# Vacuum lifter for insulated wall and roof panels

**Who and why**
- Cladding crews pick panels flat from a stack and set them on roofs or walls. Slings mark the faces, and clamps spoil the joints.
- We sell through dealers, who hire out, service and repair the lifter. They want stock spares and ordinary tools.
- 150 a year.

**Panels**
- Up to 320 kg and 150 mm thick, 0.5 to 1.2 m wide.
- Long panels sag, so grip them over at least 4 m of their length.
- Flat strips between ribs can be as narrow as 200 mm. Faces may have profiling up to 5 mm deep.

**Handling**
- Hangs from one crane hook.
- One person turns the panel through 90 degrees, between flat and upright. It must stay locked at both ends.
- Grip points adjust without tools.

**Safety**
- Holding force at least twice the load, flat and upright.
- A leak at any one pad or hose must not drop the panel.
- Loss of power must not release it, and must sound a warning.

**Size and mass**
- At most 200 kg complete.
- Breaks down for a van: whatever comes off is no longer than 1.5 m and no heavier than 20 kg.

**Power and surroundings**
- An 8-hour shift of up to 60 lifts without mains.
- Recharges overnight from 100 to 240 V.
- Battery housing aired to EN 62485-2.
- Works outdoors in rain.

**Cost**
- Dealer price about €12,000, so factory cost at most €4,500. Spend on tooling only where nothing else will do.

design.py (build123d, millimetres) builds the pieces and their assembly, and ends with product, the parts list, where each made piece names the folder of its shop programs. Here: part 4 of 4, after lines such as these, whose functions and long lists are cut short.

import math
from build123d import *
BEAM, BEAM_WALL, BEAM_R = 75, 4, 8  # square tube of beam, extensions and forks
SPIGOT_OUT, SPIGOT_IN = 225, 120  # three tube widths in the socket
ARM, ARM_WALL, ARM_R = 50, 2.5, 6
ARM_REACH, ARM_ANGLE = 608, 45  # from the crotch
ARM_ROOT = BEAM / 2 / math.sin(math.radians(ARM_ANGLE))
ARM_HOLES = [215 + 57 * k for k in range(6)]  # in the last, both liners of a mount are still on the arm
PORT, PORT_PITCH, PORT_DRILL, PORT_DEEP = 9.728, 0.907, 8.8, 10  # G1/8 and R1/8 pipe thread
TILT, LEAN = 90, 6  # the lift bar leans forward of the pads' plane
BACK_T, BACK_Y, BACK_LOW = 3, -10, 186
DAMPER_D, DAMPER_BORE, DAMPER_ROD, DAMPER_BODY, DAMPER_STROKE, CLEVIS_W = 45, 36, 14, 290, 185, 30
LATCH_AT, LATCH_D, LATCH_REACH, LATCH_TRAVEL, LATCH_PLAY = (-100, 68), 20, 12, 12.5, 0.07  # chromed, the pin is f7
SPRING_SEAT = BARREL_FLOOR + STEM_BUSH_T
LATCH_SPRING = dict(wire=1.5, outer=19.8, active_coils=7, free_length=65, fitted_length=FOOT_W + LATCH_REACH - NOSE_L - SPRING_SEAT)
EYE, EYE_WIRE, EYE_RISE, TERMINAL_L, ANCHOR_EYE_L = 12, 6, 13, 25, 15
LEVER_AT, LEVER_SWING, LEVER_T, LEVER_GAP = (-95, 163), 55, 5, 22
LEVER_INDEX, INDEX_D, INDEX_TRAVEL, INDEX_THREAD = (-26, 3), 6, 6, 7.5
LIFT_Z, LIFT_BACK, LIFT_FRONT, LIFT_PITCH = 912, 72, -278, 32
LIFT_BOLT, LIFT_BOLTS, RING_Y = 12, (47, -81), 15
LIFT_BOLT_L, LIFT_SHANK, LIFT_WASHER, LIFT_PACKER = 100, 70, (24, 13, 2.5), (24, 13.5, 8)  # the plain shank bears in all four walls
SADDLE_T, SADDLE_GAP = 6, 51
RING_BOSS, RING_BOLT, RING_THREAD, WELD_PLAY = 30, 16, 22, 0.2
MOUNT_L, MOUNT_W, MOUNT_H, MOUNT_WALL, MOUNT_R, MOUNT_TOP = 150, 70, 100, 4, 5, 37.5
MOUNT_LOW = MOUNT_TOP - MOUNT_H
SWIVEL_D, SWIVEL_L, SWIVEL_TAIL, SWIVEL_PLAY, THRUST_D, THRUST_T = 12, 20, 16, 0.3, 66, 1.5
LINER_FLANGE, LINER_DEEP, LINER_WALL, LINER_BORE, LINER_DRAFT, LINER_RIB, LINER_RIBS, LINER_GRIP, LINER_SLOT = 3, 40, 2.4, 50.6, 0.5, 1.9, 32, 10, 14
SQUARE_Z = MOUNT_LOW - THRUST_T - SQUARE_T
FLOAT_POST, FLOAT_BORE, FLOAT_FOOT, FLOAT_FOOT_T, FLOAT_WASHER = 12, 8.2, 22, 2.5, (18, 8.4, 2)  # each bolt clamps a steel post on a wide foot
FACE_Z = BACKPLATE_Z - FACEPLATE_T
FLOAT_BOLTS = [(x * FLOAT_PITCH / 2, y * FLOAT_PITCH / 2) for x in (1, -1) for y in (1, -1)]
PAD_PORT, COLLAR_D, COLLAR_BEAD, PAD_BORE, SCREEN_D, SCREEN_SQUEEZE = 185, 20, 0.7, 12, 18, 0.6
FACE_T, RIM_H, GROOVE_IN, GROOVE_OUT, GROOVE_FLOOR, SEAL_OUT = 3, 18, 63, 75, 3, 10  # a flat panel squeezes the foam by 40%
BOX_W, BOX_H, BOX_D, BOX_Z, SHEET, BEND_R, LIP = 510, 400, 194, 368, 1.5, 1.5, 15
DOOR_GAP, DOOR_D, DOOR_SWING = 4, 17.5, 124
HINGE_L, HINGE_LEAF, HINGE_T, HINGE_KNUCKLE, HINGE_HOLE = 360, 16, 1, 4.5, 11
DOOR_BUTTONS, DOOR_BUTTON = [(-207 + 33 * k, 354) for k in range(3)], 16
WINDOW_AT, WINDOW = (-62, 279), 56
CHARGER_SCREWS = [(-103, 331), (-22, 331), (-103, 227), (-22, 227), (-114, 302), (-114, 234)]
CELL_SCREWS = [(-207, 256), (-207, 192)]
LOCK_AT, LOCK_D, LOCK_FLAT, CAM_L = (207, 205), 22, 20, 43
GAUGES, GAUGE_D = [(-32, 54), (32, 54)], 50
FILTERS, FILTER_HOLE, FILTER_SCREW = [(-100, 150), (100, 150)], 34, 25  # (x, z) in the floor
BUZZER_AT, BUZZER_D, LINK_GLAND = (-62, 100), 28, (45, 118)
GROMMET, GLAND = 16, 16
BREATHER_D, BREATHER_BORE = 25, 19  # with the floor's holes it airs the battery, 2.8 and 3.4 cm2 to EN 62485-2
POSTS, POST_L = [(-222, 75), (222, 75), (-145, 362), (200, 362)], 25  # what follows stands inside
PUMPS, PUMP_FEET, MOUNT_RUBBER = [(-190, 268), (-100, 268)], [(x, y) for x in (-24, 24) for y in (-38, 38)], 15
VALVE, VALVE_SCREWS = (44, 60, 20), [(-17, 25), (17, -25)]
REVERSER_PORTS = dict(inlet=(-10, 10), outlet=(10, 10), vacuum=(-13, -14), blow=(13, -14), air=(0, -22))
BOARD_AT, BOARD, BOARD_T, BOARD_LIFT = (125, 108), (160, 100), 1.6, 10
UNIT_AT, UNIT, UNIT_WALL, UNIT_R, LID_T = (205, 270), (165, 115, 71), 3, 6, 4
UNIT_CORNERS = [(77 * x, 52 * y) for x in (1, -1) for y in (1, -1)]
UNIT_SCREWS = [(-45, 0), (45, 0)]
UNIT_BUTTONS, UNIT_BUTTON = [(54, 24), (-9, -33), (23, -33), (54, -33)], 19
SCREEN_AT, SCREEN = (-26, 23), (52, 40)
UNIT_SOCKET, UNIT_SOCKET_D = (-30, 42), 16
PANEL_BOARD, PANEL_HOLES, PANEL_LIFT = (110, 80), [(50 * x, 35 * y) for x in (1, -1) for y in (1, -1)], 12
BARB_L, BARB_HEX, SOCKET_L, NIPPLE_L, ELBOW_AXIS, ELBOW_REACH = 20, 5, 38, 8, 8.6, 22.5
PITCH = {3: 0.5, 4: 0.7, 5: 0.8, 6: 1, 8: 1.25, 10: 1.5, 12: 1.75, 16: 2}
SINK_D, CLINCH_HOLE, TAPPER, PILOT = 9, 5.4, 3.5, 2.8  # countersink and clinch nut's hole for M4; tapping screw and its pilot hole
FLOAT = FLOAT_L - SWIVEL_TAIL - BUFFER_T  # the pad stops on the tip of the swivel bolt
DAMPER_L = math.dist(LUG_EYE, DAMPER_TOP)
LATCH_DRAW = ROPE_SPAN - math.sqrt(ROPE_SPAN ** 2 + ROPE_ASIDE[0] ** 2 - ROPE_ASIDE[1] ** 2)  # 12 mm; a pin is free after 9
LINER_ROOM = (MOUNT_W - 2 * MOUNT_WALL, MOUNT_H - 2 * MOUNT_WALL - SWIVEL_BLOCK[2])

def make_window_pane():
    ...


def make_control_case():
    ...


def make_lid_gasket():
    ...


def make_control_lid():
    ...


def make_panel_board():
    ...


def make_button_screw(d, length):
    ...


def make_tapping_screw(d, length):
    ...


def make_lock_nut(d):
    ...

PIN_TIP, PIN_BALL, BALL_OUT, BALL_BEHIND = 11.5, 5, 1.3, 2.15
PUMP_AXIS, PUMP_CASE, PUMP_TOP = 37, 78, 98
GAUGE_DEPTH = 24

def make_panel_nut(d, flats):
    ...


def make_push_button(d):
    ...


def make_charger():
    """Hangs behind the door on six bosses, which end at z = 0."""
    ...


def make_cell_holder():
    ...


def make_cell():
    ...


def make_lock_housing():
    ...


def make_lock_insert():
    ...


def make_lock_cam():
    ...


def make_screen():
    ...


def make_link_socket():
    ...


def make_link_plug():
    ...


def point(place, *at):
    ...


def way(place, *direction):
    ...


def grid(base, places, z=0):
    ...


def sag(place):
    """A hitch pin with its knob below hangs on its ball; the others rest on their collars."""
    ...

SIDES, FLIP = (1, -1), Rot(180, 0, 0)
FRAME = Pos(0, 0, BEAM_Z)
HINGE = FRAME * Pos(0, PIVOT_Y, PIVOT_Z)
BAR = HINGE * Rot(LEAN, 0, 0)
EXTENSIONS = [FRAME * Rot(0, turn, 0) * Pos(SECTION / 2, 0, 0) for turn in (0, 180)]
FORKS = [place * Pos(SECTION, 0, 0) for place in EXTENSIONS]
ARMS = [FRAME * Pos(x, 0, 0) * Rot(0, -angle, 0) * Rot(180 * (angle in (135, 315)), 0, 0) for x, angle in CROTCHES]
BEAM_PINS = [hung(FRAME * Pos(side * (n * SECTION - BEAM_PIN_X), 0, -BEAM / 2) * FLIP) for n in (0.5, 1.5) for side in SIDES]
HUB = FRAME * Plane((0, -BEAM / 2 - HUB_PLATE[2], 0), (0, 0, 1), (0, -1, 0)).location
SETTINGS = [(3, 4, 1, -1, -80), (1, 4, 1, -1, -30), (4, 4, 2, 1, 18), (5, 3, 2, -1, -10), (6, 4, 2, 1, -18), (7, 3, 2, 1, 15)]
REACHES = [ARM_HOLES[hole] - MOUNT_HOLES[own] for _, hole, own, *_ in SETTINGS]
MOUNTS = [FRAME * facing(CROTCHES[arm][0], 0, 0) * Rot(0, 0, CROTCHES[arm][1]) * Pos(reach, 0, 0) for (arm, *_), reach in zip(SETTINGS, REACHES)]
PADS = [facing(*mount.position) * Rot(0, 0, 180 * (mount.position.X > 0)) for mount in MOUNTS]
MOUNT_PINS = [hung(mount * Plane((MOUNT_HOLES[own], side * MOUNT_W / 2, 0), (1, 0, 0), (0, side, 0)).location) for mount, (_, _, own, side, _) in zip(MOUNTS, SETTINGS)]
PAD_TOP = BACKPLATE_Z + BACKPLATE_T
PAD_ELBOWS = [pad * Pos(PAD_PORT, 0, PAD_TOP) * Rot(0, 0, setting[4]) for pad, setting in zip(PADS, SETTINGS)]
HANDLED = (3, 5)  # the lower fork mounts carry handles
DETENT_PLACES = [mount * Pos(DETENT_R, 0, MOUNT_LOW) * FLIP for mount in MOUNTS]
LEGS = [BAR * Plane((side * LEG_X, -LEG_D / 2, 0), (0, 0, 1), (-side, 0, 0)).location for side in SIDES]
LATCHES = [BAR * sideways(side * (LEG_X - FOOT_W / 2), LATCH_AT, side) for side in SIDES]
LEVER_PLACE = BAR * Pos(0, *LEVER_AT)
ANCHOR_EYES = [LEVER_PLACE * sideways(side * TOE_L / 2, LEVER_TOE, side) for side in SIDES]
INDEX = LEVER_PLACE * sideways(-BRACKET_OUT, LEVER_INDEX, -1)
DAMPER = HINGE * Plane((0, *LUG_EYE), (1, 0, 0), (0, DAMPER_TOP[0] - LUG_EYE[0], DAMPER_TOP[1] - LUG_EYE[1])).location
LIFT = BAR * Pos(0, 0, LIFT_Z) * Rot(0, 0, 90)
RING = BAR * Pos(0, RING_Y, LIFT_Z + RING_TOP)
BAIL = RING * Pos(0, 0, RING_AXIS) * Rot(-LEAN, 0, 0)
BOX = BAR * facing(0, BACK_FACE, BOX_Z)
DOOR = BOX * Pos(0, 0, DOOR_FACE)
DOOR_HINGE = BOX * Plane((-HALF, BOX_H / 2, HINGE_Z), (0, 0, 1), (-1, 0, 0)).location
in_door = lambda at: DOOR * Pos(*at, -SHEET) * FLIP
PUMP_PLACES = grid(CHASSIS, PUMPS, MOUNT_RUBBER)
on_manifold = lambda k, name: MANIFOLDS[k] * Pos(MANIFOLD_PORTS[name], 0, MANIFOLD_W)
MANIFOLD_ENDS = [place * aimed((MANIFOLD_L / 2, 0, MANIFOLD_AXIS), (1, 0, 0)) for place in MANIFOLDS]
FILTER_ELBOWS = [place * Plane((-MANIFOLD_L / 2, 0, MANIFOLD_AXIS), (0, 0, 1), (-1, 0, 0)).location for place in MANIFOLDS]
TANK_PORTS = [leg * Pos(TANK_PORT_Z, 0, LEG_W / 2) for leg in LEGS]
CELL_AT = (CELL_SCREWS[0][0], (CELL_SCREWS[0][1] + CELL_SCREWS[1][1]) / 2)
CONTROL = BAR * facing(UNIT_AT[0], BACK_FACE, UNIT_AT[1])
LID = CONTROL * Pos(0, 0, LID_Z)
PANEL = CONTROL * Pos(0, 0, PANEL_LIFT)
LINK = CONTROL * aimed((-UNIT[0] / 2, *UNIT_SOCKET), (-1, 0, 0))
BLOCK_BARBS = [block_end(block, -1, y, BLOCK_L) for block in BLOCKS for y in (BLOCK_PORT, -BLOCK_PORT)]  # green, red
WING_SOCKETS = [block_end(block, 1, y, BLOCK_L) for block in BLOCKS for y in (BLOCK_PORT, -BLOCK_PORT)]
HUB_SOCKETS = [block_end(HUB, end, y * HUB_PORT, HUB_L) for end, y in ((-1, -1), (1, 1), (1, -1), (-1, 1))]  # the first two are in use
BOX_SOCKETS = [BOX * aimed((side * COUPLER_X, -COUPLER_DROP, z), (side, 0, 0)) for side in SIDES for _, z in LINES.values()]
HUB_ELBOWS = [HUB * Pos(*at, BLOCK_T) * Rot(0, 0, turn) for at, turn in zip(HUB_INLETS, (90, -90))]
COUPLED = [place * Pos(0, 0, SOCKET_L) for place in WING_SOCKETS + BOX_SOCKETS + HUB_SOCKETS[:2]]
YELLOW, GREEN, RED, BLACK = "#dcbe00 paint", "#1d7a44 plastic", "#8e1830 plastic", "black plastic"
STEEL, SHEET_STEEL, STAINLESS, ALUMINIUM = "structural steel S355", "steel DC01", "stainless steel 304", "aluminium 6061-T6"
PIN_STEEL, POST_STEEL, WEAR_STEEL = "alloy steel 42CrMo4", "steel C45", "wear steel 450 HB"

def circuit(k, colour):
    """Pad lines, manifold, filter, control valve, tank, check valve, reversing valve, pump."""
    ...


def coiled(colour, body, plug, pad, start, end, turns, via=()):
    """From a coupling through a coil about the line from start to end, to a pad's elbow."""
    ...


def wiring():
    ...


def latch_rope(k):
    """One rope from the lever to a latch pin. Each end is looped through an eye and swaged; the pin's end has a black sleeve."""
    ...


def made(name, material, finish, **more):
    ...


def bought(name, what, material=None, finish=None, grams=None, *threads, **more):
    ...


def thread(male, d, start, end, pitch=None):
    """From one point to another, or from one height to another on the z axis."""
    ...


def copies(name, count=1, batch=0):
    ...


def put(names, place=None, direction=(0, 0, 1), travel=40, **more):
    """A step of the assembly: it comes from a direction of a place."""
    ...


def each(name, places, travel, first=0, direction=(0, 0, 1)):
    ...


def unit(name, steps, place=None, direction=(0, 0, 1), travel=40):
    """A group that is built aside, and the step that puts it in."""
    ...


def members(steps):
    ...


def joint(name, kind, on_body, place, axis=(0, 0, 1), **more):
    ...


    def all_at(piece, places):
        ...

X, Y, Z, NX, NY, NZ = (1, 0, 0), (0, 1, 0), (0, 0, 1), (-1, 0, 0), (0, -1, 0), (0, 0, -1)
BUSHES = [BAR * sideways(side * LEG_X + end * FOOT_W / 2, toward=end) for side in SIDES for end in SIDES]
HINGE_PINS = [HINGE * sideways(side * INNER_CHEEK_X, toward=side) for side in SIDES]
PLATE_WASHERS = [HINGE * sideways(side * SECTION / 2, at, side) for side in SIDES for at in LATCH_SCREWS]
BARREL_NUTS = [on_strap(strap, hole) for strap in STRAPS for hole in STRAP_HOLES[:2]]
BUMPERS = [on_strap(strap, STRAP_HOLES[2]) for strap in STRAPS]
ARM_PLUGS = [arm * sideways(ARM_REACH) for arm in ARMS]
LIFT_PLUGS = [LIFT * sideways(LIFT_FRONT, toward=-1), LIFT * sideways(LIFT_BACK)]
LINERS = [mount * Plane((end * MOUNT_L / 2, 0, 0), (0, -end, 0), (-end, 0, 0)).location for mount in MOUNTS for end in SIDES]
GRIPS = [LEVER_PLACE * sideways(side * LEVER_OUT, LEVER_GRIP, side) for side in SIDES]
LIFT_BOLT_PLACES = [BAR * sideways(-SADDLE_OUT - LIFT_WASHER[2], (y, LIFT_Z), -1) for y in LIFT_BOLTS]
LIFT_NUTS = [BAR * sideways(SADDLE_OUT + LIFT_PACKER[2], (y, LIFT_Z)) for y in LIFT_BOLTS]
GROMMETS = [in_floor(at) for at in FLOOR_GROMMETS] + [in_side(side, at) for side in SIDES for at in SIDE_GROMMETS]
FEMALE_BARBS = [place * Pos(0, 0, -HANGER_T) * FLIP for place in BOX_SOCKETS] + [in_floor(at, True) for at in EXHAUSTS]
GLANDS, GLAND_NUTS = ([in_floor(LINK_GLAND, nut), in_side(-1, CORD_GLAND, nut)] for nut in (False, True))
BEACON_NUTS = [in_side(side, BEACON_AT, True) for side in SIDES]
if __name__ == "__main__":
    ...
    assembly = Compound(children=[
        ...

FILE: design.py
        in_door(WINDOW_AT) * make_window_pane(),  # Window pane-1
        DOOR * Pos(0, 0, -SHEET) * make_charger(),  # Charger-1
        *all_at(make_button_screw(4, 8), grid(DOOR, CHARGER_SCREWS)),  # Charger screw
        in_door(CELL_AT) * make_cell_holder(),  # Cell holder-1
        in_door(CELL_AT) * Pos(0, 0, 2.5) * make_cell(),  # Backup cell-1
        *all_at(make_button_screw(3, 8), grid(DOOR, CELL_SCREWS)),  # Holder screw
        DOOR * Pos(*LOCK_AT, 0) * make_lock_housing(),  # Door latch housing-1
        in_door(LOCK_AT) * make_panel_nut(LOCK_D, 27),  # Door latch nut-1
        DOOR * Pos(*LOCK_AT, 0) * make_lock_insert(),  # Door latch insert-1
        DOOR * Pos(*LOCK_AT, 0) * make_lock_cam(),  # Door latch cam-1
        # Control unit
        CONTROL * make_control_case(),  # Control case-1
        *all_at(make_button_screw(5, 16), grid(CONTROL, UNIT_SCREWS, UNIT_WALL)),  # Case screw
        *all_at(make_lock_nut(5), [place * FLIP for place in grid(CONTROL, UNIT_SCREWS, -BACK_T)]),  # Case nut
        PANEL * make_panel_board(),  # Panel board-1
        *all_at(make_tapping_screw(2.9, 9.5), grid(PANEL, PANEL_HOLES, BOARD_T)),  # Panel board screw
        CONTROL * Pos(0, 0, UNIT[2]) * make_lid_gasket(),  # Lid gasket-1
        LID * make_control_lid(),  # Control lid-1
        *all_at(make_tapping_screw(TAPPER, 16), grid(LID, UNIT_CORNERS, LID_T)),  # Lid screw
        LID * Pos(*SCREEN_AT, 0) * make_screen(),  # Screen-1
        *all_at(make_push_button(UNIT_BUTTON), grid(LID, UNIT_BUTTONS, LID_T)),  # Control button
        *all_at(make_panel_nut(UNIT_BUTTON, 22), [place * FLIP for place in grid(LID, UNIT_BUTTONS)]),  # Control button nut
        LINK * make_link_socket(),  # Link socket-1
        LINK * Pos(0, 0, -UNIT_WALL) * FLIP * make_panel_nut(UNIT_SOCKET_D, 19),  # Link nut-1
        LINK * make_link_plug(),  # Link plug-1
    ])

    # ------------------------------------------------------------ pieces
    HOIST_RING, DAMPER_UNIT = "swivel hoist ring M16, 1120 kg", "adjustable hydraulic damper 45/14, stroke 185, clevis ends"
    PUMP_UNIT, FILTER_UNIT = "DC motor 12 V 54 W with twin-head diaphragm vacuum pump, 71 L/min", "vacuum filter with 30 mL bowl and 6 mm tails"
    REVERSER_UNIT, CONTROL_UNIT = "direct-acting solenoid valve 5/2, 12 V 4 W, with tails", "latching solenoid valve 3/2, two coils 12 V 4 W, with tails"
    GAUGE_UNIT, DOOR_LATCH, PIANO = "panel vacuum gauge 50, -1 to 0 bar, with clamp ring", "quarter-turn latch 22 mm, slotted, cam 43", "piano hinge 32 x 1, 360 long, steel"
    DETENT_UNIT, INDEX_UNIT = "press-in ball plunger 10 x 13 with collar, 40 to 70 N", "index plunger M12, pin 6, travel 6, with rest position"
    BEAM_LOCK, MOUNT_LOCK = "push-button hitch pin 16 x 76, ball lock, stainless, 110 kN double shear", "push-button hitch pin 12 x 71, ball lock, stainless, 62 kN double shear"
    ROUND_SLING, TWO_POLE = "round sling, polyester webbing, 1 t, with wear sleeve", "two-pole battery plug and socket, 50 A"
    DRY_BUSH = "mild steel strip with sintered bronze and PTFE lining"
    port_stud = lambda deep: thread(True, PORT, 0, -deep)
    PIECES = {}
    for name in ("Leg", "Crosshead", "Foot cheek", "Hinge boss", "Saddle plate", "Damper rib", "Centre beam", "Arm", "Outer cheek", "Inner cheek", "Stop bar", "Damper lug",
                 "Extension tube", "Fork stem", "Spigot", "Lift tube", "Lift boss"):
        PIECES |= made(name, STEEL, YELLOW)
    for name in ("Tank cap", "Tank boss", "Latch strap", "Loop handle", "Back plate", "Manifold plate"):
        PIECES |= made(name, "mild steel S235", YELLOW)
    for name in ("Enclosure shell", "Enclosure floor", "Enclosure roof", "Coupler hanger", "Door", "Door frame"):
        PIECES |= made(name, SHEET_STEEL, YELLOW)
    for name in ("Latch barrel", "Bracket tube", "Bracket sleeve", "Bracket plate", "Lever plate", "Lever hub", "Lever spacer", "Rope anchor", "Lower handle"):
        PIECES |= made(name, STAINLESS, "stainless steel")
    for name in ("Mount sleeve", "Handle sleeve", "Swivel block", "Swivel plate", "Face plate", "Coupler block", "Centre manifold", "Manifold", "Chassis"):
        PIECES |= made(name, ALUMINIUM, "aluminium")
    for name in ("Battery tray", "Battery strap"):
        PIECES |= made(name, "galvanised steel DX51D", "zinc steel")
    for name in ("Pad seal", "Door gasket", "Lid gasket", "Battery cushion"):
        PIECES |= made(name, "foam", "black foam")
    for name in ("Lever grip", "Grip spacer", "Thrust washer"):
        PIECES |= made(name, "acetal (POM)", BLACK)
    for entry in (
        made("Latch plate", WEAR_STEEL, "zinc steel"), made("Latch pin", PIN_STEEL, "chrome"), made("Latch spring", STAINLESS, "stainless steel"),
        made("Hinge pin", PIN_STEEL, "zinc steel"), made("Float post", POST_STEEL, "zinc steel"),
        made("Backplate", ALUMINIUM, YELLOW), made("Pad face", "rubber EPDM", "black rubber"), made("Liner", "PA6", BLACK),
        made("Window pane", "acrylic", "#14141c plastic"), made("Control case", "PA12", "light grey plastic"), made("Control lid", "PA12", "#24506a plastic"),
        made("Main board", "FR4", "green"), made("Panel board", "FR4", "green"),
        bought("Hoist ring bolt", HOIST_RING, "alloy steel", "blackened steel", 320, thread(True, RING_BOLT, 0, -RING_THREAD)),
        bought("Hoist ring swivel", HOIST_RING, "alloy steel", "blackened steel", 470), bought("Hoist ring bail", HOIST_RING, "alloy steel", "blackened steel", 270),
        bought("Sling", ROUND_SLING, "fabric", "#2c1456 fabric", 260), bought("Sling sleeve", ROUND_SLING, "fabric", "#26262c fabric", 40),
        bought("Lift bolt", "hexagon bolt ISO 4014 M12 x 100, 8.8, plain shank", "steel 8.8", "zinc steel", 100, thread(True, LIFT_BOLT, -LIFT_SHANK, -LIFT_BOLT_L)),
        bought("Lift nut washer", "structural washer DIN 7989 M12, 24 x 8", "steel", "zinc steel", 19),
        bought("Damper body", DAMPER_UNIT, "steel", "black paint", 1700), bought("Damper rod", DAMPER_UNIT, "steel", "chrome", 560),
        bought("Hinge bush", "flanged sintered bronze bush 20 E7 x 24 s7 x 20, oil-filled", "sintered bronze", "bronze", 24), bought("R-clip", "R-clip 4 mm, for 16 to 20 mm pin, DIN11024, zinc-plated", "spring steel", "zinc steel", 18),
        bought("Bumper", "rubber bumper 30 x 20 with M8 stud", "rubber", "black rubber", 30, thread(True, 8, 0, -12)),
        bought("Nose bush", "wrapped composite bush 20 x 23 x 15", DRY_BUSH, "tin-plated steel", 11.4), bought("Stem bush", "flanged composite bush 14 x 16 x 12, flange 22", DRY_BUSH, "tin-plated steel", 5.58),
        bought("Barrel circlip", "shaft circlip DIN 471 30 x 1.5, groove 28.6 x 1.6", "stainless spring steel 301", "stainless steel", 3.2),
        bought("Latch washer", "large or penny washer ISO7093 M8, 24 x 2, zinc steel", "steel", "zinc steel", 6.2),
        bought("Rope terminal", "forged eye screw M8 x 25, eye 12, 8.8", "steel 8.8", "zinc steel", 23, thread(True, 8, 0, -TERMINAL_L)),
        bought("Anchor eye", "forged eye screw M8 x 15, eye 12, 8.8", "steel 8.8", "zinc steel", 20, thread(True, 8, 0, -ANCHOR_EYE_L)),
        bought("Index plunger body", INDEX_UNIT, "steel", "blackened steel", 12, thread(True, 12, 0, -INDEX_THREAD)), bought("Index plunger pin", INDEX_UNIT, "steel", BLACK, 10),
        bought("Leg plug", "tube end plug for tube 80 x 50 x 2.5", "polyethylene", BLACK, 24), bought("Arm plug", "tube end plug for tube 50 x 50 x 2.5", "polyethylene", BLACK, 15),
        bought("Lift tube plug", "tube end plug for tube 50 x 50 x 4", "polyethylene", BLACK, 15),
        bought("Stem plug", "tube end plug for tube 75 x 75 x 4", "polyethylene", BLACK, 33), bought("Handle plug", "finned tube end plug for tube dia. 22 x 3", "polyethylene", BLACK, 2, flexible=True),
        bought("Beam pin", BEAM_LOCK, STAINLESS, "stainless steel", 145), bought("Beam pin knob", BEAM_LOCK, "PA6", BLACK, 7), bought("Beam pin ball", BEAM_LOCK, "hardened steel", "stainless steel", 0.5),
        bought("Mount pin", MOUNT_LOCK, STAINLESS, "stainless steel", 80), bought("Mount pin knob", MOUNT_LOCK, "PA6", BLACK, 7), bought("Mount pin ball", MOUNT_LOCK, "hardened steel", "stainless steel", 0.5),
        bought("Detent body", DETENT_UNIT, STAINLESS, "stainless steel", 5), bought("Detent ball", DETENT_UNIT, "hardened steel", "stainless steel", 2),
        bought("Carrying handle", "bridge handle, 120 between holes, polyamide", "PA6-GF30", BLACK, 70),
        bought("Swivel bolt", "shoulder screw 12 x 20, M10, ISO 7379, 12.9", "alloy steel 12.9", "zinc steel", 40, thread(True, 10, 0, -SWIVEL_TAIL)),
        bought("Damper bolt", "shoulder screw 12 x 30, M10, ISO 7379, 12.9", "alloy steel 12.9", "zinc steel", 49, thread(True, 10, 0, -16)),
        bought("Lever bolt", "shoulder screw 10 x 50, M8, ISO 7379, 12.9", "alloy steel 12.9", "zinc steel", 45, thread(True, 8, 0, -13)),
        bought("Float washer", "hardened washer M8, 18 x 2, 300 HV", "hardened steel", "zinc steel", 3.1),
        bought("Float spring", "tapered compression spring 1.6 x 16 to 24, free length 30, 3 N/mm", "stainless spring steel 301", "stainless steel", 3.7),
        bought("Float buffer", "self-adhesive buffer disc 19 x 2", "PA6", BLACK, 0.6),
        bought("Filter screen", "filter screen disc 18 mm, 60 mesh", STAINLESS, "stainless steel", 0.4), bought("Hose clip", "twin hose clip for 10 mm", "PA6", "light grey plastic", 9),
        bought("Elbow", "elbow hose barb fitting R1/8, hose 6 mm, nickel-plated brass", "brass", "nickel", 18, port_stud(6)),
        bought("Hose barb", "hose barb fitting G1/8, hose 6 mm, straight, nickel-plated brass", "brass", "nickel", 13, port_stud(7)),
        bought("Gauge barb", "hose barb fitting G1/8, hose 4 mm, straight, nickel-plated brass", "brass", "nickel", 11, port_stud(7)),
        bought("Silencer", "flat silencer G1/8, sintered bronze", "brass", "brass", 9, port_stud(8)),
        bought("Female barb", "hose barb fitting G1/8 female, hose 6 mm, nickel-plated brass", "brass", "nickel", 12, thread(False, PORT, 0, 8)),
        bought("Coupling socket", "quick coupling socket with shut-off, G1/8", "brass", "nickel", 45, port_stud(8)), bought("Coupling plug", "quick coupling plug, hose 6 mm", "brass", "nickel", 14),
        bought("Pump motor", PUMP_UNIT, "steel", "zinc steel", 730), bought("Pump rotor", PUMP_UNIT, "steel", "copper", 420), bought("Pump heads", PUMP_UNIT, "PA6-GF30", BLACK, 850),
        bought("Pump mount", "rubber buffer mount 15 x 15 M4, stud and tapped hole", "rubber", "black rubber", 7, thread(True, 4, 0, -5), thread(False, 4, MOUNT_RUBBER, MOUNT_RUBBER - 6)),
        bought("Reversing valve", REVERSER_UNIT, "aluminium", "aluminium", 170, thread(False, PORT, (*REVERSER_PORTS["vacuum"], VALVE[2]), (*REVERSER_PORTS["vacuum"], VALVE[2] - 9))),
        bought("Reversing coil", REVERSER_UNIT, "PA6-GF30", BLACK, 60), bought("Control valve", CONTROL_UNIT, "aluminium", "aluminium", 175), bought("Control coil", CONTROL_UNIT, "PA6-GF30", BLACK, 70),
        bought("Check valve", "check valve G1/8 with 6 mm tail", "brass", "brass", 28, port_stud(7)), bought("Vacuum sensor", "vacuum sensor 0 to -101 kPa, 12 V, 1 to 5 V out, G1/8", "ABS", "light grey plastic", 60, port_stud(7)),
        bought("Filter head", FILTER_UNIT, "PA6", "light grey plastic", 65, *[thread(False, 4, (0, y, 0), (0, y, 8)) for y in (FILTER_SCREW, -FILTER_SCREW)]), bought("Filter bowl", FILTER_UNIT, "PC", "#202024 plastic", 18),
        bought("Gauge", GAUGE_UNIT, STAINLESS, "stainless steel", 85, thread(True, GAUGE_D, 0, -GAUGE_DEPTH, 1.5)), bought("Gauge dial", GAUGE_UNIT, "aluminium", "white paint", 4),
        bought("Gauge clamp", GAUGE_UNIT, "PA6", BLACK, 6, thread(False, GAUGE_D, 0, 6, 1.5)),
        bought("Breather", "hooded breather vent M25, bore 19", "PA6", "white plastic", 14, thread(True, BREATHER_D, 0, -9, 1.5)),
        bought("Breather nut", "gland locknut M25 x 1.5", "PA6", BLACK, 2, thread(False, BREATHER_D, 0, 3, 1.5)),
        bought("Strobe", "LED strobe, amber, 12 V 2 W, clear lens, M12 stud", "PC", "#e8e4dc plastic", 35, thread(True, 12, 0, -9, 1)),
        bought("Lift lamp", "panel indicator lamp 12 mm, LED, 12 V DC, green", "PC", "#1c6a48 plastic", 12, thread(True, 12, 0, -22, 1)),
        bought("Panel nut", "panel nut M12 x 1", "brass", "nickel", 2, thread(False, 12, 0, 3, 1)),
        bought("Buzzer", "panel buzzer 6 to 16 V, 15 mA, 100 dB", "ABS", BLACK, 40, thread(True, BUZZER_D, 0, -12, 1)), bought("Buzzer nut", "panel nut M28 x 1", "PA6", BLACK, 2, thread(False, BUZZER_D, 0, 3, 1)),
        bought("Gland", "dome cable gland M16, nylon, cable 5 to 7 mm", "PA6", BLACK, 7, thread(True, GLAND, 0, -8, 1.5)), bought("Gland nut", "gland locknut M16 x 1.5", "PA6", BLACK, 1, thread(False, GLAND, 0, 3, 1.5)),
        bought("Grommet", "rubber hose grommet, 16 mm hole, 10 mm bore, 1.5 mm sheet", "rubber", "black rubber", 1.4, flexible=True), bought("P-clip", "loom clip, P-shaped, 20 mm, nylon, M5", "PA6", BLACK, 2),
        bought("Battery", "sealed lead-acid battery 12 V 35 Ah, size U1, with terminal boots", "ABS", "#303034 plastic", 10800), bought("Breaker", "circuit breaker 15 A, self-resetting, stud type", "bakelite", BLACK, 30),
        bought("Battery socket", TWO_POLE, "PC", "red plastic", 35), bought("Battery plug", TWO_POLE, "PC", "red plastic", 35), bought("Plug clamp", TWO_POLE, "steel", "zinc steel", 15),
        bought("Charger", "battery charger 12 V 7 A, 100 to 240 V, double insulated, fused", "ABS V0", BLACK, 1100, *[thread(False, 4, (*at, 0), (*at, -9)) for at in CHARGER_SCREWS]),
        bought("Mains plug", "rewirable mains plug NEMA 1-15P", "PVC", BLACK, 25),
        bought("Cell holder", "holder for a 9 V block, with leads", "ABS", BLACK, 9, *[thread(False, 3, (0, y - CELL_AT[1], 0), (0, y - CELL_AT[1], 7)) for _, y in CELL_SCREWS]),
        bought("Backup cell", "9 V alkaline block battery, PP3", "steel", "#c08030 paint", 46),
        bought("Door button", "panel push button 16 mm, momentary, 3 A", STAINLESS, "stainless steel", 16, thread(True, DOOR_BUTTON, 0, -15, 1)),
        bought("Door button nut", "panel nut M16 x 1", "brass", "nickel", 2, thread(False, DOOR_BUTTON, 0, 3, 1)),
        bought("Control button", "panel push button 19 mm, momentary, 5 A", STAINLESS, "stainless steel", 22, thread(True, UNIT_BUTTON, 0, -15, 1)),
        bought("Control button nut", "panel nut M19 x 1", "brass", "nickel", 3, thread(False, UNIT_BUTTON, 0, 3, 1)),
        bought("Screen", "colour display module 2.4 inch, I2C, 5 V, with cover glass", "glass", "#101014 plastic", 25),
        bought("Link socket", "circular panel socket M16, 8 poles, keyed", "PA6", BLACK, 10, thread(True, UNIT_SOCKET_D, 0, -12, 1), thread(True, 14, 3, 12, 1)), bought("Link nut", "panel nut M16 x 1", "brass", "nickel", 2, thread(False, UNIT_SOCKET_D, 0, 3, 1)),
        bought("Link plug", "circular cable plug with screw ring, 8 poles, keyed", "PA6", BLACK, 20, thread(False, 14, 4, 12, 1)),
        bought("Hinge fixed leaf", PIANO, "steel", YELLOW, 75), bought("Hinge door leaf", PIANO, "steel", YELLOW, 60),
        bought("Door latch housing", DOOR_LATCH, "PA6-GF30", BLACK, 9, thread(True, LOCK_D, 0, -15, 1.5)), bought("Door latch nut", DOOR_LATCH, "steel", "zinc steel", 6, thread(False, LOCK_D, 0, 3, 1.5)),
        bought("Door latch insert", DOOR_LATCH, "zinc", "blackened steel", 22), bought("Door latch cam", DOOR_LATCH, "steel", "zinc steel", 26),
        bought("Chassis post", "hexagon standoff M8 x 25, female-female, steel", "steel", "zinc steel", 20, thread(False, 8, 0, POST_L)),
        bought("Board standoff", "hexagon standoff M3 x 10, male-female, brass", "brass", "brass", 2, thread(True, 3, 0, -6), thread(False, 3, BOARD_LIFT, BOARD_LIFT - 7)),
    ):
        PIECES |= entry

    # Every machine screw without a lock nut or a jam nut is set with medium thread locker; so are the bumpers, the pump mounts, the anchor eyes and the hoist ring. The float bolts are drawn to 8 kN.
    STANDARD = {"Lift nut": "ISO7040 M12", "Lift bolt washer": "ISO7089 M12", "Float bolt": "ISO4762 M8x40",
                "Lever stop": "ISO2338 8x50", "Hinge pin screw": "ISO4762 M5x12", "Barrel screw": "ISO4026 M8x30", "Barrel nut": "ISO4032 M8", "Latch nut": "ISO4035 M8", "Bracket bolt": "ISO7380 M8x45", "Bracket nut": "ISO7040 M8",
                "Grip screw": "ISO4762 M8x100", "Grip nut": "ISO7040 M8", "Lever nut": "ISO7040 M8", "Hinge washer": "ISO7089 M20", "Damper nut": "ISO7040 M10", "Latch plate screw": "ISO7380 M10x20", "Latch plate washer": "ISO7089 M10",
                "Block screw": "ISO4762 M4x20", "Handle screw": "ISO4762 M6x16", "Handle nut": "ISO4032 M6", "Liner screw": "ISO7380 M4x12", "Swivel nut": "ISO4032 M10", "Pad stud": "STUD M6x25", "Pad nut": "ISO7040 M6", "Pad screw": "ISO10642 M4x12",
                "Enclosure screw": "ISO7380 M8x16", "Chassis screw": "ISO7380 M8x16", "Filter screw": "ISO7380 M4x8", "Clip screw": "ISO7380 M5x12", "Clip nut": "ISO7040 M5", "Pump screw": "ISO7380 M4x8",
                "Valve screw": "ISO4762 M4x25", "Manifold screw": "ISO4762 M4x35", "Board screw": "ISO7380 M3x6", "Tray screw": "ISO7380 M5x8", "Tray nut": "CLINCH M4", "Strap screw": "ISO7380 M4x6", "Socket screw": "ISO4762 M3x20",
                "Hinge screw": "TAPPING 3.5x9.5", "Charger screw": "ISO7380 M4x8", "Holder screw": "ISO7380 M3x8", "Case screw": "ISO7380 M5x16", "Case nut": "ISO7040 M5", "Panel board screw": "TAPPING 2.9x9.5", "Lid screw": "TAPPING 3.5x16"}
    for name, size in STANDARD.items():
        PIECES |= bought(name, size, finish="zinc steel")

    # ------------------------------------------------------------ joins and order; welds are MIG fillets, TIG on sheet, stainless and aluminium
    JOINS = []

    def join(kind, to, *names):
        JOINS.extend([name, to, kind] for name in names)

    def leg_steps(k):
        leg, place, n = f"Leg-{k + 1}", LEGS[k], k + 1
        caps, cheeks = copies("Tank cap", 2, k), copies("Foot cheek", 2, k)
        join("weld", leg, *caps, *cheeks, f"Tank boss-{n}", f"Loop handle-{n}", "Crosshead-1", "Back plate-1")
        for cheek in cheeks:
            join("weld", cheek, f"Hinge boss-{n}", f"Latch strap-{n}")
        join("press", leg, f"Leg plug-{n}")
        join("press", f"Hinge boss-{n}", *copies("Hinge bush", 2, k))
        return [put(leg), put(caps[0], place, NX), put(caps[1], place, X), put(f"Tank boss-{n}", place), put(cheeks[0], BAR, X), put(cheeks[1], BAR, NX),
                put(f"Hinge boss-{n}", BAR, X, 80), put(f"Latch strap-{n}", BAR, NY, 120), put(f"Loop handle-{n}", BAR, NY)]

    def latch_steps(k):
        n, place = k + 1, LATCHES[k]
        join("press", f"Latch barrel-{n}", f"Stem bush-{n}", f"Nose bush-{n}")
        join("snap", f"Latch barrel-{n}", f"Barrel circlip-{n}")
        barrel = [put(f"Latch barrel-{n}"), put(f"Stem bush-{n}", place, Z, 75), put(f"Nose bush-{n}", place, Z, 20)]
        terminal = [put(f"Rope terminal-{n}"), put(f"Latch nut-{n}", place, Z, 30)]
        return [*unit(f"barrel {n}", barrel, place, Z, 80), put(f"Barrel circlip-{n}", place, NZ, 10), *each("Barrel screw", BARREL_NUTS[2 * k:2 * k + 2], 30, 2 * k), *each("Barrel nut", BARREL_NUTS[2 * k:2 * k + 2], 15, 2 * k),
                put(f"Latch spring-{n}", place, Z, 70), put(f"Latch pin-{n}", place, Z, 100), put(f"Latch washer-{n}", place, NZ), *unit(f"terminal {n}", terminal, place, NZ)]

    join("weld", "Crosshead-1", "Back plate-1", "Damper rib-1", *copies("Saddle plate", 2))
    join("weld", "Back plate-1", "Damper rib-1")
    lift_bar = [put("Crosshead-1"), put("Back plate-1", BAR, NZ), put("Damper rib-1", BAR, Y), put(copies("Saddle plate", 2), BAR, Z, 100),
                *unit("right leg", leg_steps(0), BAR, X), *unit("left leg", leg_steps(1), BAR, NX),
                put(copies("Leg plug", 2), BAR), *each("Hinge bush", BUSHES, 25), *each("Bumper", BUMPERS, 20), *each("Hose barb", TANK_PORTS, 15, 4), *latch_steps(0), *latch_steps(1)]

    join("weld", "Lift tube-1", "Lift boss-1")
    join("press", "Lift tube-1", *copies("Lift tube plug", 2))
    lift_point = [put("Lift tube-1"), put("Lift boss-1", LIFT, Z, 60), *each("Lift tube plug", LIFT_PLUGS, 25)]

    for name in copies("Lever plate", 2):
        join("weld", name, "Lever hub-1", "Rope anchor-1", "Lever spacer-1", "Lower handle-1")
    join("press", "Lower handle-1", *copies("Handle plug", 2))
    lever = [put("Lever hub-1"), put("Lever plate-1", BAR, X), put("Lever plate-2", BAR, NX), put(["Rope anchor-1", "Lever spacer-1"], BAR, X, 60), put("Lower handle-1", BAR, X), put("Handle plug-1", BAR, X, 20), put("Handle plug-2", BAR, NX, 20),
             *each("Anchor eye", ANCHOR_EYES, 20), put("Grip spacer-1", BAR, NY), *each("Lever grip", GRIPS, 20), put("Grip screw-1", GRIPS[1], Z, 115), put("Grip nut-1", GRIPS[0], Z, 20)]
    join("weld", "Bracket tube-1", *copies("Bracket sleeve", 2), *copies("Bracket plate", 2))
    join("press", "Lever stop-1", *copies("Bracket plate", 2))
    bracket = [put("Bracket tube-1"), put(copies("Bracket sleeve", 2), BAR, NY), put("Bracket plate-1", BAR, X), put("Bracket plate-2", BAR, NX), *unit("lever", lever, BAR, NZ, 120), put("Lever bolt-1", BAR, NX, 70), put("Lever nut-1", BAR, X, 20),
               put("Lever stop-1", BAR, NX, 60), put(["Index plunger body-1", "Index plunger pin-1"], INDEX, Z, 20)]

    join("weld", "Centre beam-1", "Damper lug-1", "Manifold plate-1", *copies("Arm", 4), *copies("Outer cheek", 2), *copies("Inner cheek", 2))
    join("weld", "Manifold plate-1", "Damper lug-1")
    for n in (1, 2):
        join("weld", f"Stop bar-{n}", f"Outer cheek-{n}", f"Inner cheek-{n}")
    for n in range(1, 9):
        join("press", f"Arm-{n}", f"Arm plug-{n}")
    centre = [put("Centre beam-1"), put("Damper lug-1", FRAME), *each("Arm", ARMS[:4], 40, direction=X), put(copies("Inner cheek", 2), FRAME, Z, 80), *each("Outer cheek", HINGE_PINS, 20),
              *each("Stop bar", HINGE_PINS, 110), put("Manifold plate-1", HUB), *each("Arm plug", ARM_PLUGS[:4], 25), put(copies("Latch plate", 2), FRAME, NY, 80), *each("Latch plate washer", PLATE_WASHERS, 10), *each("Latch plate screw", PLATE_WASHERS, 25),
              put("Centre manifold-1", HUB), put(copies("Block screw", 2, 2), HUB, Z, 25), *each("Elbow", HUB_ELBOWS, 15, 6), *each("Coupling socket", HUB_SOCKETS, 15, 8), *each("Coupling plug", COUPLED[8:], 20, 8)]

    def spigot_steps(tube, n, place):
        join("weld", tube, f"Spigot-{n}")
        return [put(tube), put(f"Spigot-{n}", place, NX, SPIGOT_IN + 10)]

    def extension_steps(k):
        n, place = k + 1, EXTENSIONS[k]
        return [*spigot_steps(f"Extension tube-{n}", n, place), put([f"Coupler block-{n}", f"Hose clip-{n}"], place, NY), put([*copies("Block screw", 2, k), f"Block screw-{k + 7}"], place, NY, 25),
                put(copies("Hose barb", 2, k), place, NX, 15), put(copies("Coupling socket", 2, k), place, X, 15)]

    def fork_steps(k):
        n, place, first = k + 1, FORKS[k], 4 + 2 * k
        join("weld", f"Fork stem-{n}", *copies("Arm", 2, k + 2))
        join("press", f"Fork stem-{n}", f"Stem plug-{n}")
        return [*spigot_steps(f"Fork stem-{n}", n + 2, place), *each("Arm", ARMS[first:first + 2], 40, first, X), *each("Arm plug", ARM_PLUGS[first:first + 2], 25, first), put(f"Stem plug-{n}", place, X, 25)]

    def mount_steps(k):
        n, place = k + 1, MOUNTS[k]
        sleeve = f"Handle sleeve-{HANDLED.index(k) + 1}" if k in HANDLED else f"Mount sleeve-{n - sum(h < k for h in HANDLED)}"
        join("weld", sleeve, f"Swivel block-{n}")
        join("press", sleeve, *copies("Liner", 2, k))
        join("press", f"Swivel block-{n}", f"Detent body-{n}")
        handle = []
        if k in HANDLED:
            h = HANDLED.index(k)
            handle = [put(f"Carrying handle-{h + 1}", place), put(copies("Handle screw", 2, h), place, Z, 45),
                      *[put(nut, path=[way(place, 0, 0, -10), way(place, 30 * end, 0, 0)]) for nut, end in zip(copies("Handle nut", 2, h), SIDES)]]
        liners = [step for name, travel in (("Liner", LINER_DEEP + 5), ("Liner screw", 20)) for step in each(name, LINERS[2 * k:2 * k + 2], travel, 2 * k, NZ)]
        return [put(sleeve), put(f"Swivel block-{n}", place, X, 160), put([f"Detent body-{n}", f"Detent ball-{n}"], place, NZ, 20),
                put(f"Thrust washer-{n}", place, NZ), put(f"Swivel plate-{n}", place, NZ), put(f"Swivel bolt-{n}", place, Z, 130), put(f"Swivel nut-{n}", place, NZ, 20), *handle, *liners]

    def pad_steps(k):
        n, place = k + 1, PADS[k]
        join("press", f"Face plate-{n}", *copies("Pad stud", 6, k))  # self-clinching
        join("overmould", f"Face plate-{n}", f"Pad face-{n}")
        join("glue", f"Backplate-{n}", f"Float buffer-{n}")
        join("press", f"Pad face-{n}", f"Pad seal-{n}", f"Filter screen-{n}")
        return [put(f"Face plate-{n}"), put(copies("Pad stud", 6, k), place, NZ), put(f"Pad face-{n}", place, NZ), put([f"Pad seal-{n}", f"Filter screen-{n}"], place, NZ), put(f"Backplate-{n}", place),
                put(copies("Pad screw", 6, k) + copies("Pad nut", 6, k), place, Z, 20), put([f"Elbow-{n}", f"Float buffer-{n}"], place, Z, 15)]

    mounts, pads = [mount_steps(k) for k in range(6)], [pad_steps(k) for k in range(6)]
    extensions, forks = [extension_steps(k) for k in (0, 1)], [fork_steps(k) for k in (0, 1)]

    join("weld", "Enclosure shell-1", "Enclosure floor-1", "Enclosure roof-1")  # the welds also fill the open corners of shell and door
    join("weld", "Enclosure floor-1", *copies("Coupler hanger", 2))
    join("glue", "Enclosure shell-1", "Door gasket-1")
    join("snap", "Enclosure floor-1", *copies("Grommet", 4))
    join("snap", "Enclosure shell-1", *copies("Grommet", 4, 1))
    SIDE_WAY = [way(BOX, 25, 0, 0), way(BOX, 0, 0, 150)]  # in at the front, and across to the hinge side
    shell = [put("Enclosure shell-1"), put("Enclosure floor-1", BOX, NY), put("Enclosure roof-1", BOX, Y), put(copies("Coupler hanger", 2), BOX, NY), put("Door gasket-1", BOX), *each("Grommet", GROMMETS, 10),
             *each("Gland", GLANDS, 15), *each("Gland nut", GLAND_NUTS, 12), put("Strobe-1", BOX, NX, 15), put("Breather-1", BOX, X, 15),
             *[put(name, path=[way(place, 0, 0, 25), way(BOX, 0, -20, 120)]) for name, place in zip(("Breather nut-1", "Panel nut-1"), BEACON_NUTS)], put("Buzzer-1", BOX, NY, 20),
             put("Buzzer nut-1", BOX, Y, 20), put("P-clip-3", BOX, NX), put("Clip screw-3", BOX, NX, 15), put("Clip nut-3", path=SIDE_WAY), put("P-clip-4", BOX, X), put("Clip screw-4", BOX, NX, 15), put("Clip nut-4", path=SIDE_WAY),
             *each("Coupling socket", BOX_SOCKETS, 15, 4), *each("Female barb", FEMALE_BARBS[:4], 12)]
    join("press", "Battery tray-1", "Tray nut-1")  # self-clinching
    join("glue", "Battery strap-1", "Battery cushion-1")
    tray, strap = [put("Battery tray-1"), put("Tray nut-1", BOX, NZ, 10)], [put("Battery strap-1"), put("Battery cushion-1", BOX, NY, 10)]
    chassis = [put("Chassis-1"), put(copies("Pump mount", 8), BOX, Z, 10), *[put([f"Pump motor-{n}", f"Pump rotor-{n}", f"Pump heads-{n}"], BOX) for n in (1, 2)], put(copies("Pump screw", 8), BOX, Z, 12),
               *[put([f"{kind} valve-{n}", f"{kind} coil-{n}"], BOX) for kind in ("Reversing", "Control") for n in (1, 2)], put(copies("Valve screw", 8), BOX), put(copies("Check valve", 2), BOX),
               *[s for k in (0, 1) for s in unit(f"manifold {k + 1}", [put(f"Manifold-{k + 1}"), put(f"Hose barb-{k + 7}", MANIFOLD_ENDS[k], Z, 15), put(f"Elbow-{k + 9}", FILTER_ELBOWS[k], Z, 15)], BOX)],
               put(copies("Manifold screw", 4), BOX), put(copies("Hose barb", 4, 2) + copies("Gauge barb", 2) + copies("Vacuum sensor", 2), BOX, Z, 15), put(copies("Board standoff", 6), BOX, Z, 10), put("Main board-1", BOX),
               put(copies("Board screw", 6), BOX, Z, 10), *unit("tray", tray, BOX), put("Breaker-1", BOX), put(["Battery socket-1", "Plug clamp-1"], BOX), put(copies("Tray screw", 4) + copies("Strap screw", 2, 1) + copies("Socket screw", 2), BOX, Z, 25)]
    join("weld", "Door-1", "Door frame-1")
    join("glue", "Door-1", "Window pane-1")
    join("snap", "Cell holder-1", "Backup cell-1")
    door = [put("Door-1"), put("Door frame-1", BOX, NZ), put(copies("Door button", 3) + ["Lift lamp-1"], BOX), put(copies("Door button nut", 3) + ["Panel nut-2"], BOX, NZ), *[put([f"Gauge-{n}", f"Gauge dial-{n}"], BOX, Z, 50) for n in (1, 2)],
            put(copies("Gauge clamp", 2), BOX, NZ, 50), put("Window pane-1", BOX, NZ), put(["Charger-1", "Cell holder-1", *copies("P-clip", 2)], BOX, NZ),
            put(copies("Charger screw", 6) + copies("Holder screw", 2) + copies("Clip screw", 2), BOX, Z, 15), put(copies("Clip nut", 2) + ["Backup cell-1"], BOX, NZ, 25)]
    join("glue", "Control lid-1", "Screen-1")
    lid = [put("Control lid-1"), put("Screen-1", LID, NZ), put(copies("Control button", 4), LID), put(copies("Control button nut", 4), LID, NZ)]
    control = [*unit("control case", [put("Control case-1"), put("Link socket-1", LINK, Z, 20), put("Link nut-1", LINK, NZ, 15)], CONTROL, Z, 120), put(copies("Case screw", 2), CONTROL, Z, 80), put(copies("Case nut", 2), CONTROL, NZ, 15),
               put("Panel board-1", CONTROL, Z, 80),
               put(copies("Panel board screw", 4), CONTROL, Z, 80), put("Lid gasket-1", CONTROL), *unit("control lid", lid, CONTROL), put(copies("Lid screw", 4), CONTROL, Z, 20), put("Link plug-1", LINK, Z, 15)]
    enclosure = [*unit("shell", shell, BOX, Z, 300), put(copies("Chassis post", 4), BOX, Z, 200), put(copies("Enclosure screw", 4), BOX, NZ, 20), *unit("chassis", chassis, BOX, Z, 200),
                 put(copies("Chassis screw", 4), BOX, Z, 15), put(copies("Silencer", 2), BOX, NY, 12), put(copies("Female barb", 2, 2), path=[way(BOX, 0, 20, 0), way(BOX, 0, 0, 120)]),
                 put(copies("Filter head", 2), path=[way(BOX, 0, 62, 0), way(BOX, 0, 0, 100)]),
                 put(copies("Filter screw", 4), path=[way(BOX, 0, -60, 0), way(BOX, 0, 0, 200)]), put(copies("Filter bowl", 2), path=[way(BOX, 0, -35, 0), way(BOX, 0, 0, 200)]),
                 put("Battery-1", path=[way(BOX, 0, 17, 0), way(BOX, 0, 0, 200)]), *unit("strap", strap, BOX, Z, 180), put(copies("Strap screw", 2), BOX, Z, 10),
                 put(["Battery plug-1", "Plug clamp-2"], path=[way(BOX, 0, 10, 0), way(BOX, 0, 0, 200)])]
    door_latch = [put(["Door latch housing-1", "Door latch insert-1"], BOX), put("Door latch nut-1", BOX, NZ), put("Door latch cam-1", BOX, NZ)]
    closing = [{"group": "door", "steps": door + door_latch}, put("@door", path=[way(BOX, -12, 0, 0), way(BOX, 0, 0, 80)]), put(["Hinge fixed leaf-1", "Hinge door leaf-1"], BOX, NX, 20), put(copies("Hinge screw", 8), BOX, NX, 15),
               put("Mains plug-1", BOX, Z, 200)]
    hinge_pins = [*each("Hinge pin", HINGE_PINS, 120, direction=NZ), *each("Hinge pin screw", HINGE_PINS, 20, direction=NZ), *each("Hinge washer", HINGE_PINS, 20), *each("R-clip", HINGE_PINS, 60, direction=NX)]
    for n in (1, 2):
        join("snap", f"Hinge pin-{n}", f"R-clip-{n}")
    for n in range(1, 11):
        join("snap", f"Coupling socket-{n}", f"Coupling plug-{n}")  # a ball latch that the socket's sleeve frees
    pin_steps = lambda kind, k, places: put([f"{kind} pin-{k + 1}", f"{kind} pin knob-{k + 1}", f"{kind} pin ball-{k + 1}"], places[k], Z, 95)
    ORDER = [*unit("lift bar", lift_bar), *unit("centre frame", centre, FRAME, Y, 250), *hinge_pins,
             *unit("lever bracket", bracket, BAR, NY, 150), put(copies("Bracket bolt", 2), BAR, Y, 50), put(copies("Bracket nut", 2), BAR, NY, 20),
             put(["Damper body-1", "Damper rod-1"], FRAME, Y, 80), put(copies("Damper bolt", 2), FRAME, NX, 50), put(copies("Damper nut", 2), FRAME, X, 20), *control, *enclosure, *closing,
             *unit("lift point", lift_point, BAR, Z, 80), put(copies("Lift bolt washer", 2), BAR, NX, 10), put(copies("Lift bolt", 2), BAR, NX, 110),
             put(copies("Lift nut washer", 2), BAR, X), put(copies("Lift nut", 2), BAR, X),
             put(["Hoist ring bolt-1", "Hoist ring swivel-1", "Hoist ring bail-1"], BAR), put("Sling-1", in_place="threaded"), put("Sling sleeve-1", FRAME, Z, 160)]
    for k in (0, 1):
        ORDER += [*unit(f"extension {k + 1}", extensions[k], EXTENSIONS[k], X, 240), pin_steps("Beam", k, BEAM_PINS), *unit(f"fork {k + 1}", forks[k], FORKS[k], X, 240), pin_steps("Beam", k + 2, BEAM_PINS)]
    for k in range(6):
        sprung = [*unit(f"pad {k + 1}", pads[k]), put(copies("Float post", 4, k), PADS[k]), put(copies("Float spring", 4, k), PADS[k]), *unit(f"mount {k + 1}", mounts[k], PADS[k]),
                  put(copies("Float washer", 4, k), PADS[k]), put(copies("Float bolt", 4, k), PADS[k], Z, 50)]
        ORDER += [*unit(f"sprung pad {k + 1}", sprung, MOUNTS[k], X, 360), pin_steps("Mount", k, MOUNT_PINS)]
    ORDER += each("Coupling plug", COUPLED[:8], 20)

    # ------------------------------------------------------------ bodies and joints
    BODIES = {"hook": ["Sling-1", "Sling sleeve-1", "Hoist ring bail-1"], "bail": ["Hoist ring swivel-1"], "swivel": members(lift_point) + ["Hoist ring bolt-1"],
              "frame": members(centre + hinge_pins) + ["Damper bolt-1", "Damper nut-1"], "damper": ["Damper body-1"], "damper rod": ["Damper rod-1"],
              "lever": members(lever), "lever lock": ["Index plunger pin-1"], "door latch": ["Door latch insert-1", "Door latch cam-1"],
              "door": members(door) + ["Door latch housing-1", "Door latch nut-1", "Hinge door leaf-1", *copies("Hinge screw", 4, 1)]}
    NUT_OFF = 16 * 360  # turns that take a lift bolt's nut off
    BOLT_CLEAR, BOLT_OUT = LIFT_BOLT_L - LIFT_WASHER[2] - SADDLE_T, LIFT_BOLT_L + 1  # travel of the bolt that frees the tube, and that takes it out
    BEAM_PIN_CLEAR, MOUNT_PIN_CLEAR, PIN_OUT = BEAM + PIN_TIP - BEAM_WALL + 0.3, (MOUNT_W + ARM) / 2 + PIN_TIP + 2, BEAM + PIN_TIP + 0.5
    JOINTS = [joint("bail", "hinge", "hook", BAIL, X, range=[-83, 95], holds_by="load"), joint("swivel", "hinge", "bail", RING, holds_by="load"),
              {**joint("lift point", "slide", "swivel", LIFT, NX, range=[0, 5 * LIFT_PITCH], comes_out=True, after={"lift nut 1": NUT_OFF, "lift nut 2": NUT_OFF, "lift bolt 1": BOLT_CLEAR, "lift bolt 2": BOLT_CLEAR},
                       holds_by=["Lift bolt-1", "Lift tube-1"]), "moves": "lift bar"},
              {**joint("tilt", "hinge", "lift bar", HINGE, NX, range=[0, TILT], after={"lever": LEVER_SWING}, holds_by=["Latch pin-1", "Latch plate-1"]), "moves": "frame"},
              joint("damper", "hinge", "frame", DAMPER, X), joint("damper rod", "slide", "damper", DAMPER, range=[-4, DAMPER_STROKE - 4]),
              joint("lever", "hinge", "lift bar", LEVER_PLACE, NX, range=[0, LEVER_SWING], holds_by="hand"),
              joint("lever lock", "slide", "lift bar", INDEX, NZ, range=[0, INDEX_TRAVEL], after={"lever": LEVER_SWING}),
              joint("door latch", "hinge", "door", DOOR * Pos(*LOCK_AT, 0), range=[0, 90]),
              joint("door", "hinge", "lift bar", DOOR_HINGE * Pos(0, 0, HINGE_KNUCKLE / 2), NY, range=[0, DOOR_SWING], after={"door latch": 90}, holds_by=["Door latch cam-1", "Enclosure shell-1"])]
    STOPS = [{"joint": "tilt", "at": 0, "between": ["Stop bar-1", "Leg-1"]}, {"joint": "tilt", "at": TILT, "between": ["Centre beam-1", "Bumper-1"]},
             *[{"joint": "lever", "at": at, "between": ["Lever plate-1", "Lever stop-1"]} for at in (0, LEVER_SWING)]]
    SPRINGS, FOLLOWERS, COUPLES = [], [], []

    def hitch_pin(kind, n, base, place, tube):
        """The button lets the ball sink in, and the pin can be drawn."""
        name = f"{kind.lower()} pin {n}"
        BODIES.update({name: [f"{kind} pin-{n}", f"{kind} pin knob-{n}"], f"{name} ball": [f"{kind} pin ball-{n}"]})
        JOINTS.extend([joint(name, "slide", base, place, range=[-sag(place), PIN_OUT], comes_out=True, after={f"{name} ball": BALL_OUT}, holds_by=[f"{kind} pin ball-{n}", tube]),
                       joint(f"{name} ball", "slide", name, place, NX, range=[0, BALL_OUT])])

    for k in (0, 1):
        n = k + 1
        BODIES |= {f"lift bolt {n}": [f"Lift bolt-{n}"], f"lift nut {n}": [f"Lift nut-{n}"], f"latch {n}": [f"Latch pin-{n}", f"Latch washer-{n}", f"Latch nut-{n}", f"Rope terminal-{n}"],
                   f"extension {n}": members(extensions[k]) + copies("Coupling plug", 2, k), f"fork {n}": members(forks[k]), f"pump {n}": [f"Pump rotor-{n}"]}
        JOINTS += [joint(f"lift bolt {n}", "slide", "lift bar", LIFT_BOLT_PLACES[k], range=[0, BOLT_OUT], comes_out=True, after={f"lift nut {n}": NUT_OFF}, holds_by=[f"Lift nut-{n}", f"Lift nut washer-{n}"]),
                   joint(f"lift nut {n}", "screw", f"lift bolt {n}", LIFT_NUTS[k], range=[0, NUT_OFF], pitch=PITCH[LIFT_BOLT], comes_out=True),
                   joint(f"pump {n}", "hinge", "lift bar", PUMP_PLACES[k] * Pos(0, 0, PUMP_AXIS), Y),
                   joint(f"latch {n}", "slide", "lift bar", LATCHES[k], NZ, range=[0, LATCH_TRAVEL])]
        COUPLES.append({"follows": f"latch {n}", "drive": "lever", "ratio": LATCH_DRAW / LEVER_SWING, "cable": True})  # the rope's mean ratio
        SPRINGS.append({"copy": f"Latch spring-{n}", "from": ["lift bar", point(LATCHES[k], 0, 0, SPRING_SEAT)], "to": [f"latch {n}", point(LATCHES[k], 0, 0, SPRING_SEAT + LATCH_SPRING["fitted_length"])]})
        for m, (name, base, place) in enumerate(((f"extension {n}", "frame", EXTENSIONS[k]), (f"fork {n}", f"extension {n}", FORKS[k]))):
            pin = n + 2 * m
            hitch_pin("Beam", pin, base, BEAM_PINS[pin - 1], f"Extension tube-{n}" if m else "Centre beam-1")
            JOINTS.append(joint(name, "slide", base, place, X, range=[0, SPIGOT_OUT + 5], comes_out=True,
                                after={f"beam pin {pin} ball": BALL_OUT, f"beam pin {pin}": BEAM_PIN_CLEAR}, holds_by=[f"Beam pin-{pin}", f"Spigot-{pin}"]))
    MOUNT_NEAREST = ARM_ROOT + MOUNT_L / 2 + LINER_FLANGE + LINER_ROOM[0] / 2 + 2  # here its liner meets the beam
    for k in range(6):
        n, base = k + 1, ("frame", "fork 1", "fork 2")[k // 2]
        beam = ("Centre beam-1", "Fork stem-1", "Fork stem-2")[k // 2]
        flat = {"lever": LEVER_SWING, "tilt": TILT} if k == 1 else {}  # upright, the knob of this mount's drawn pin meets the damper just past the innermost setting
        turning = [f"Swivel plate-{n}", f"Swivel bolt-{n}", f"Swivel nut-{n}", f"Thrust washer-{n}"]
        BODIES |= {f"mount {n}": [name for name in members(mounts[k]) if name not in turning + [f"Detent ball-{n}"]], f"detent {n}": [f"Detent ball-{n}"], f"pad swivel {n}": turning + copies("Float spring", 4, k),
                   f"pad {n}": members(pads[k]) + [name for kind in ("post", "washer", "bolt") for name in copies(f"Float {kind}", 4, k)]}
        JOINTS += [joint(f"mount {n}", "slide", base, MOUNTS[k], X, range=[round(MOUNT_NEAREST - REACHES[k]), ARM_REACH + MOUNT_L / 2 + 10 - REACHES[k]], comes_out=True,
                         after={**flat, f"mount pin {n} ball": BALL_OUT, f"mount pin {n}": MOUNT_PIN_CLEAR}, holds_by=[f"Mount pin-{n}", f"Arm-{SETTINGS[k][0] + 1}"]),
                   joint(f"pad swivel {n}", "hinge", f"mount {n}", PADS[k] * Pos(0, 0, MOUNT_LOW), holds_by=[f"Detent ball-{n}", f"Swivel plate-{n}"]),
                   joint(f"detent {n}", "slide", f"mount {n}", DETENT_PLACES[k], NZ, range=[0, 2]),
                   joint(f"pad {n}", "slide", f"pad swivel {n}", PADS[k] * Pos(0, 0, PAD_TOP), range=[0, FLOAT])]  # the pad also rocks a few degrees on its four springs
        hitch_pin("Mount", n, f"mount {n}", MOUNT_PINS[k], mounts[k][0]["put"][0])
        FOLLOWERS.append({"joint": f"detent {n}", "between": [f"Detent ball-{n}", f"Swivel plate-{n}"], "toward": -1})
        STOPS += [{"joint": f"pad {n}", "at": FLOAT, "between": [f"Float buffer-{n}", f"Swivel bolt-{n}"]}, {"joint": f"mount {n}", "at": round(MOUNT_NEAREST - REACHES[k]), "between": [f"Liner-{2 * n}", beam]}]
        SPRINGS += [{"copy": name, "from": [f"pad {n}", point(PADS[k], *at, PAD_TOP + FLOAT_FOOT_T)], "to": [f"pad swivel {n}", point(PADS[k], *at, SQUARE_Z)]} for name, at in zip(copies("Float spring", 4, k), FLOAT_BOLTS)]
    moving = {name for names in BODIES.values() for name in names}
    BODIES["lift bar"] = [name for name in members(ORDER) if name not in moving]
    every_pad = lambda name, value: {name.format(k + 1): value for k in range(6)}

    product = {
        "name": "Vacuum lifter for wall and roof panels",
        "yearly": 150,
        "pieces": PIECES, "bodies": BODIES, "joins": JOINS, "joints": JOINTS, "stops": STOPS, "couples": COUPLES, "followers": FOLLOWERS, "springs": SPRINGS,
        "loops": [{"between": ["damper rod", "lift bar"], "at": point(DAMPER, 0, 0, DAMPER_L), "axis": X}],
        # Rails. 12 V, 10 A: 35 Ah battery, 15 A breaker, two-pole plug, main board; the 7 A charger feeds it through the board. Switched 12 V, for all but the pumps: a 3 A resettable fuse and a P-channel MOSFET.
        # 5 V, 0.15 A: regulator on the switched rail. 9 V: backup cell, for the buzzer only. The power button turns the MOSFET on and the controller holds it; it lets go at a long press, or when idle or under 11 V with no load on.
        # Pumps (4.5 A each, 11 A stalled): a 7.5 A blade fuse and a MOSFET with a flyback diode each, two-core cable. Reversing valves, and both coils of each latching valve (0.33 A): a small MOSFET and diode each, two- and three-core cables.
        # Lamp and strobe: likewise. Buzzer: a transistor that also sounds it when the 12 V fail while the lifter is on. Sensors: three-core cables to analog inputs with pull-downs. Door buttons: inputs with pull-ups, by the door's loom.
        # Screen and the four buttons of the control unit: panel board, over I2C in the link cable. There is no stop button: with the power off the latching valves stay put and the pads hold.
        # Air: pad, coupling, manifold with gauge and sensor, filter, control valve, check valve, reversing valve, pump, silencer under the floor. The tank tees in at the control valve, whose "pump" and "tank" tails are one port.
        "cables": [*circuit(0, GREEN), *circuit(1, RED), *wiring(), *latch_rope(0), *latch_rope(1),
                   coiled(GREEN, "extension 1", 0, 2, (1275, -58, 85), (1745, 45, 220), 9), coiled(RED, "extension 1", 1, 3, (1245, -66, -80), (1745, 45, -235), 9),
                   coiled(GREEN, "extension 2", 2, 5, (-1255, -58, -100), (-1680, 45, -245), 8), coiled(RED, "extension 2", 3, 4, (-1225, -62, 76), (-1770, 45, 250), 9),
                   coiled(GREEN, "frame", 8, 0, (75, -20, -160), (135, 25, -215), 6), coiled(RED, "frame", 9, 1, (55, -62, 150), (20, -58, 210), 5, [(-60, -40, 255)])],
        "order": ORDER,
        "show": [{"move": every_pad("pad {}", FLOAT), "seconds": 0.3}, {"move": {"pump 1": 1800, "pump 2": 1800}, "seconds": 0.3, "steady": True}, {"move": every_pad("pad {}", 0), "seconds": 0.3},
                 {"move": {"lever": LEVER_SWING}, "seconds": 0.4}, {"move": {"tilt": TILT, "bail": 0, "lift point": 0}, "seconds": 1.6},
                 {"move": {"lever": 0}, "seconds": 0.3}, {"move": every_pad("mount pin {} ball", BALL_OUT), "seconds": 0.1}, {"move": every_pad("mount pin {}", MOUNT_PIN_CLEAR), "seconds": 0.3},
                 {"move": {f"mount {k + 1}": ARM_HOLES[-1] - ARM_HOLES[SETTINGS[k][1]] for k in range(6)}, "seconds": 0.6}, {"move": every_pad("mount pin {}", 0), "seconds": 0.3}, {"move": every_pad("mount pin {} ball", 0), "seconds": 0.1},
                 {"move": every_pad("pad swivel {}", 90), "seconds": 0.9}, {"move": {"swivel": 30}, "seconds": 0.8}],
        # Every axis is moved by hand. The controller runs only the two pumps: 54 W in, 38 W at 3000 rpm on the shaft.
        "drives": [{"joint": f"pump {n}", "by": [f"Pump motor-{n}", f"Pump rotor-{n}"], "rated": 0.12, "peak": 0.3, "speed": 18000, "brake": False} for n in (1, 2)],
        "tools": [{"on": f"Pad face-{k + 1}", "at": point(PADS[k], 0, 0, FACE_Z - RIM_H), "payload_kg": 320 / 6} for k in range(6)],
        "carries": [{"on": copies("Backplate", 6), "newtons": 3140}],
        "stands": False, "mounted": ["Sling-1"],
        "spec": {"grams": 178000, "volts": 12, "watts": 120, "flows": [
            {"of": "air", "in": point(PADS[0], PAD_PORT, 0, FACE_Z), "out": point(PAD_ELBOWS[0], ELBOW_REACH - 2, 0, ELBOW_AXIS), "bore": 3.5},
            {"of": "air", "in": point(WING_SOCKETS[0], 0, 0, 10), "out": point(BLOCK_BARBS[0], 0, 0, BARB_HEX), "bore": 3.5},
            {"of": "air", "in": point(on_manifold(0, "near"), 0, 0, BARB_L), "out": point(FILTER_ELBOWS[0], ELBOW_REACH - 2, 0, ELBOW_AXIS), "bore": 3.5}]},
    }
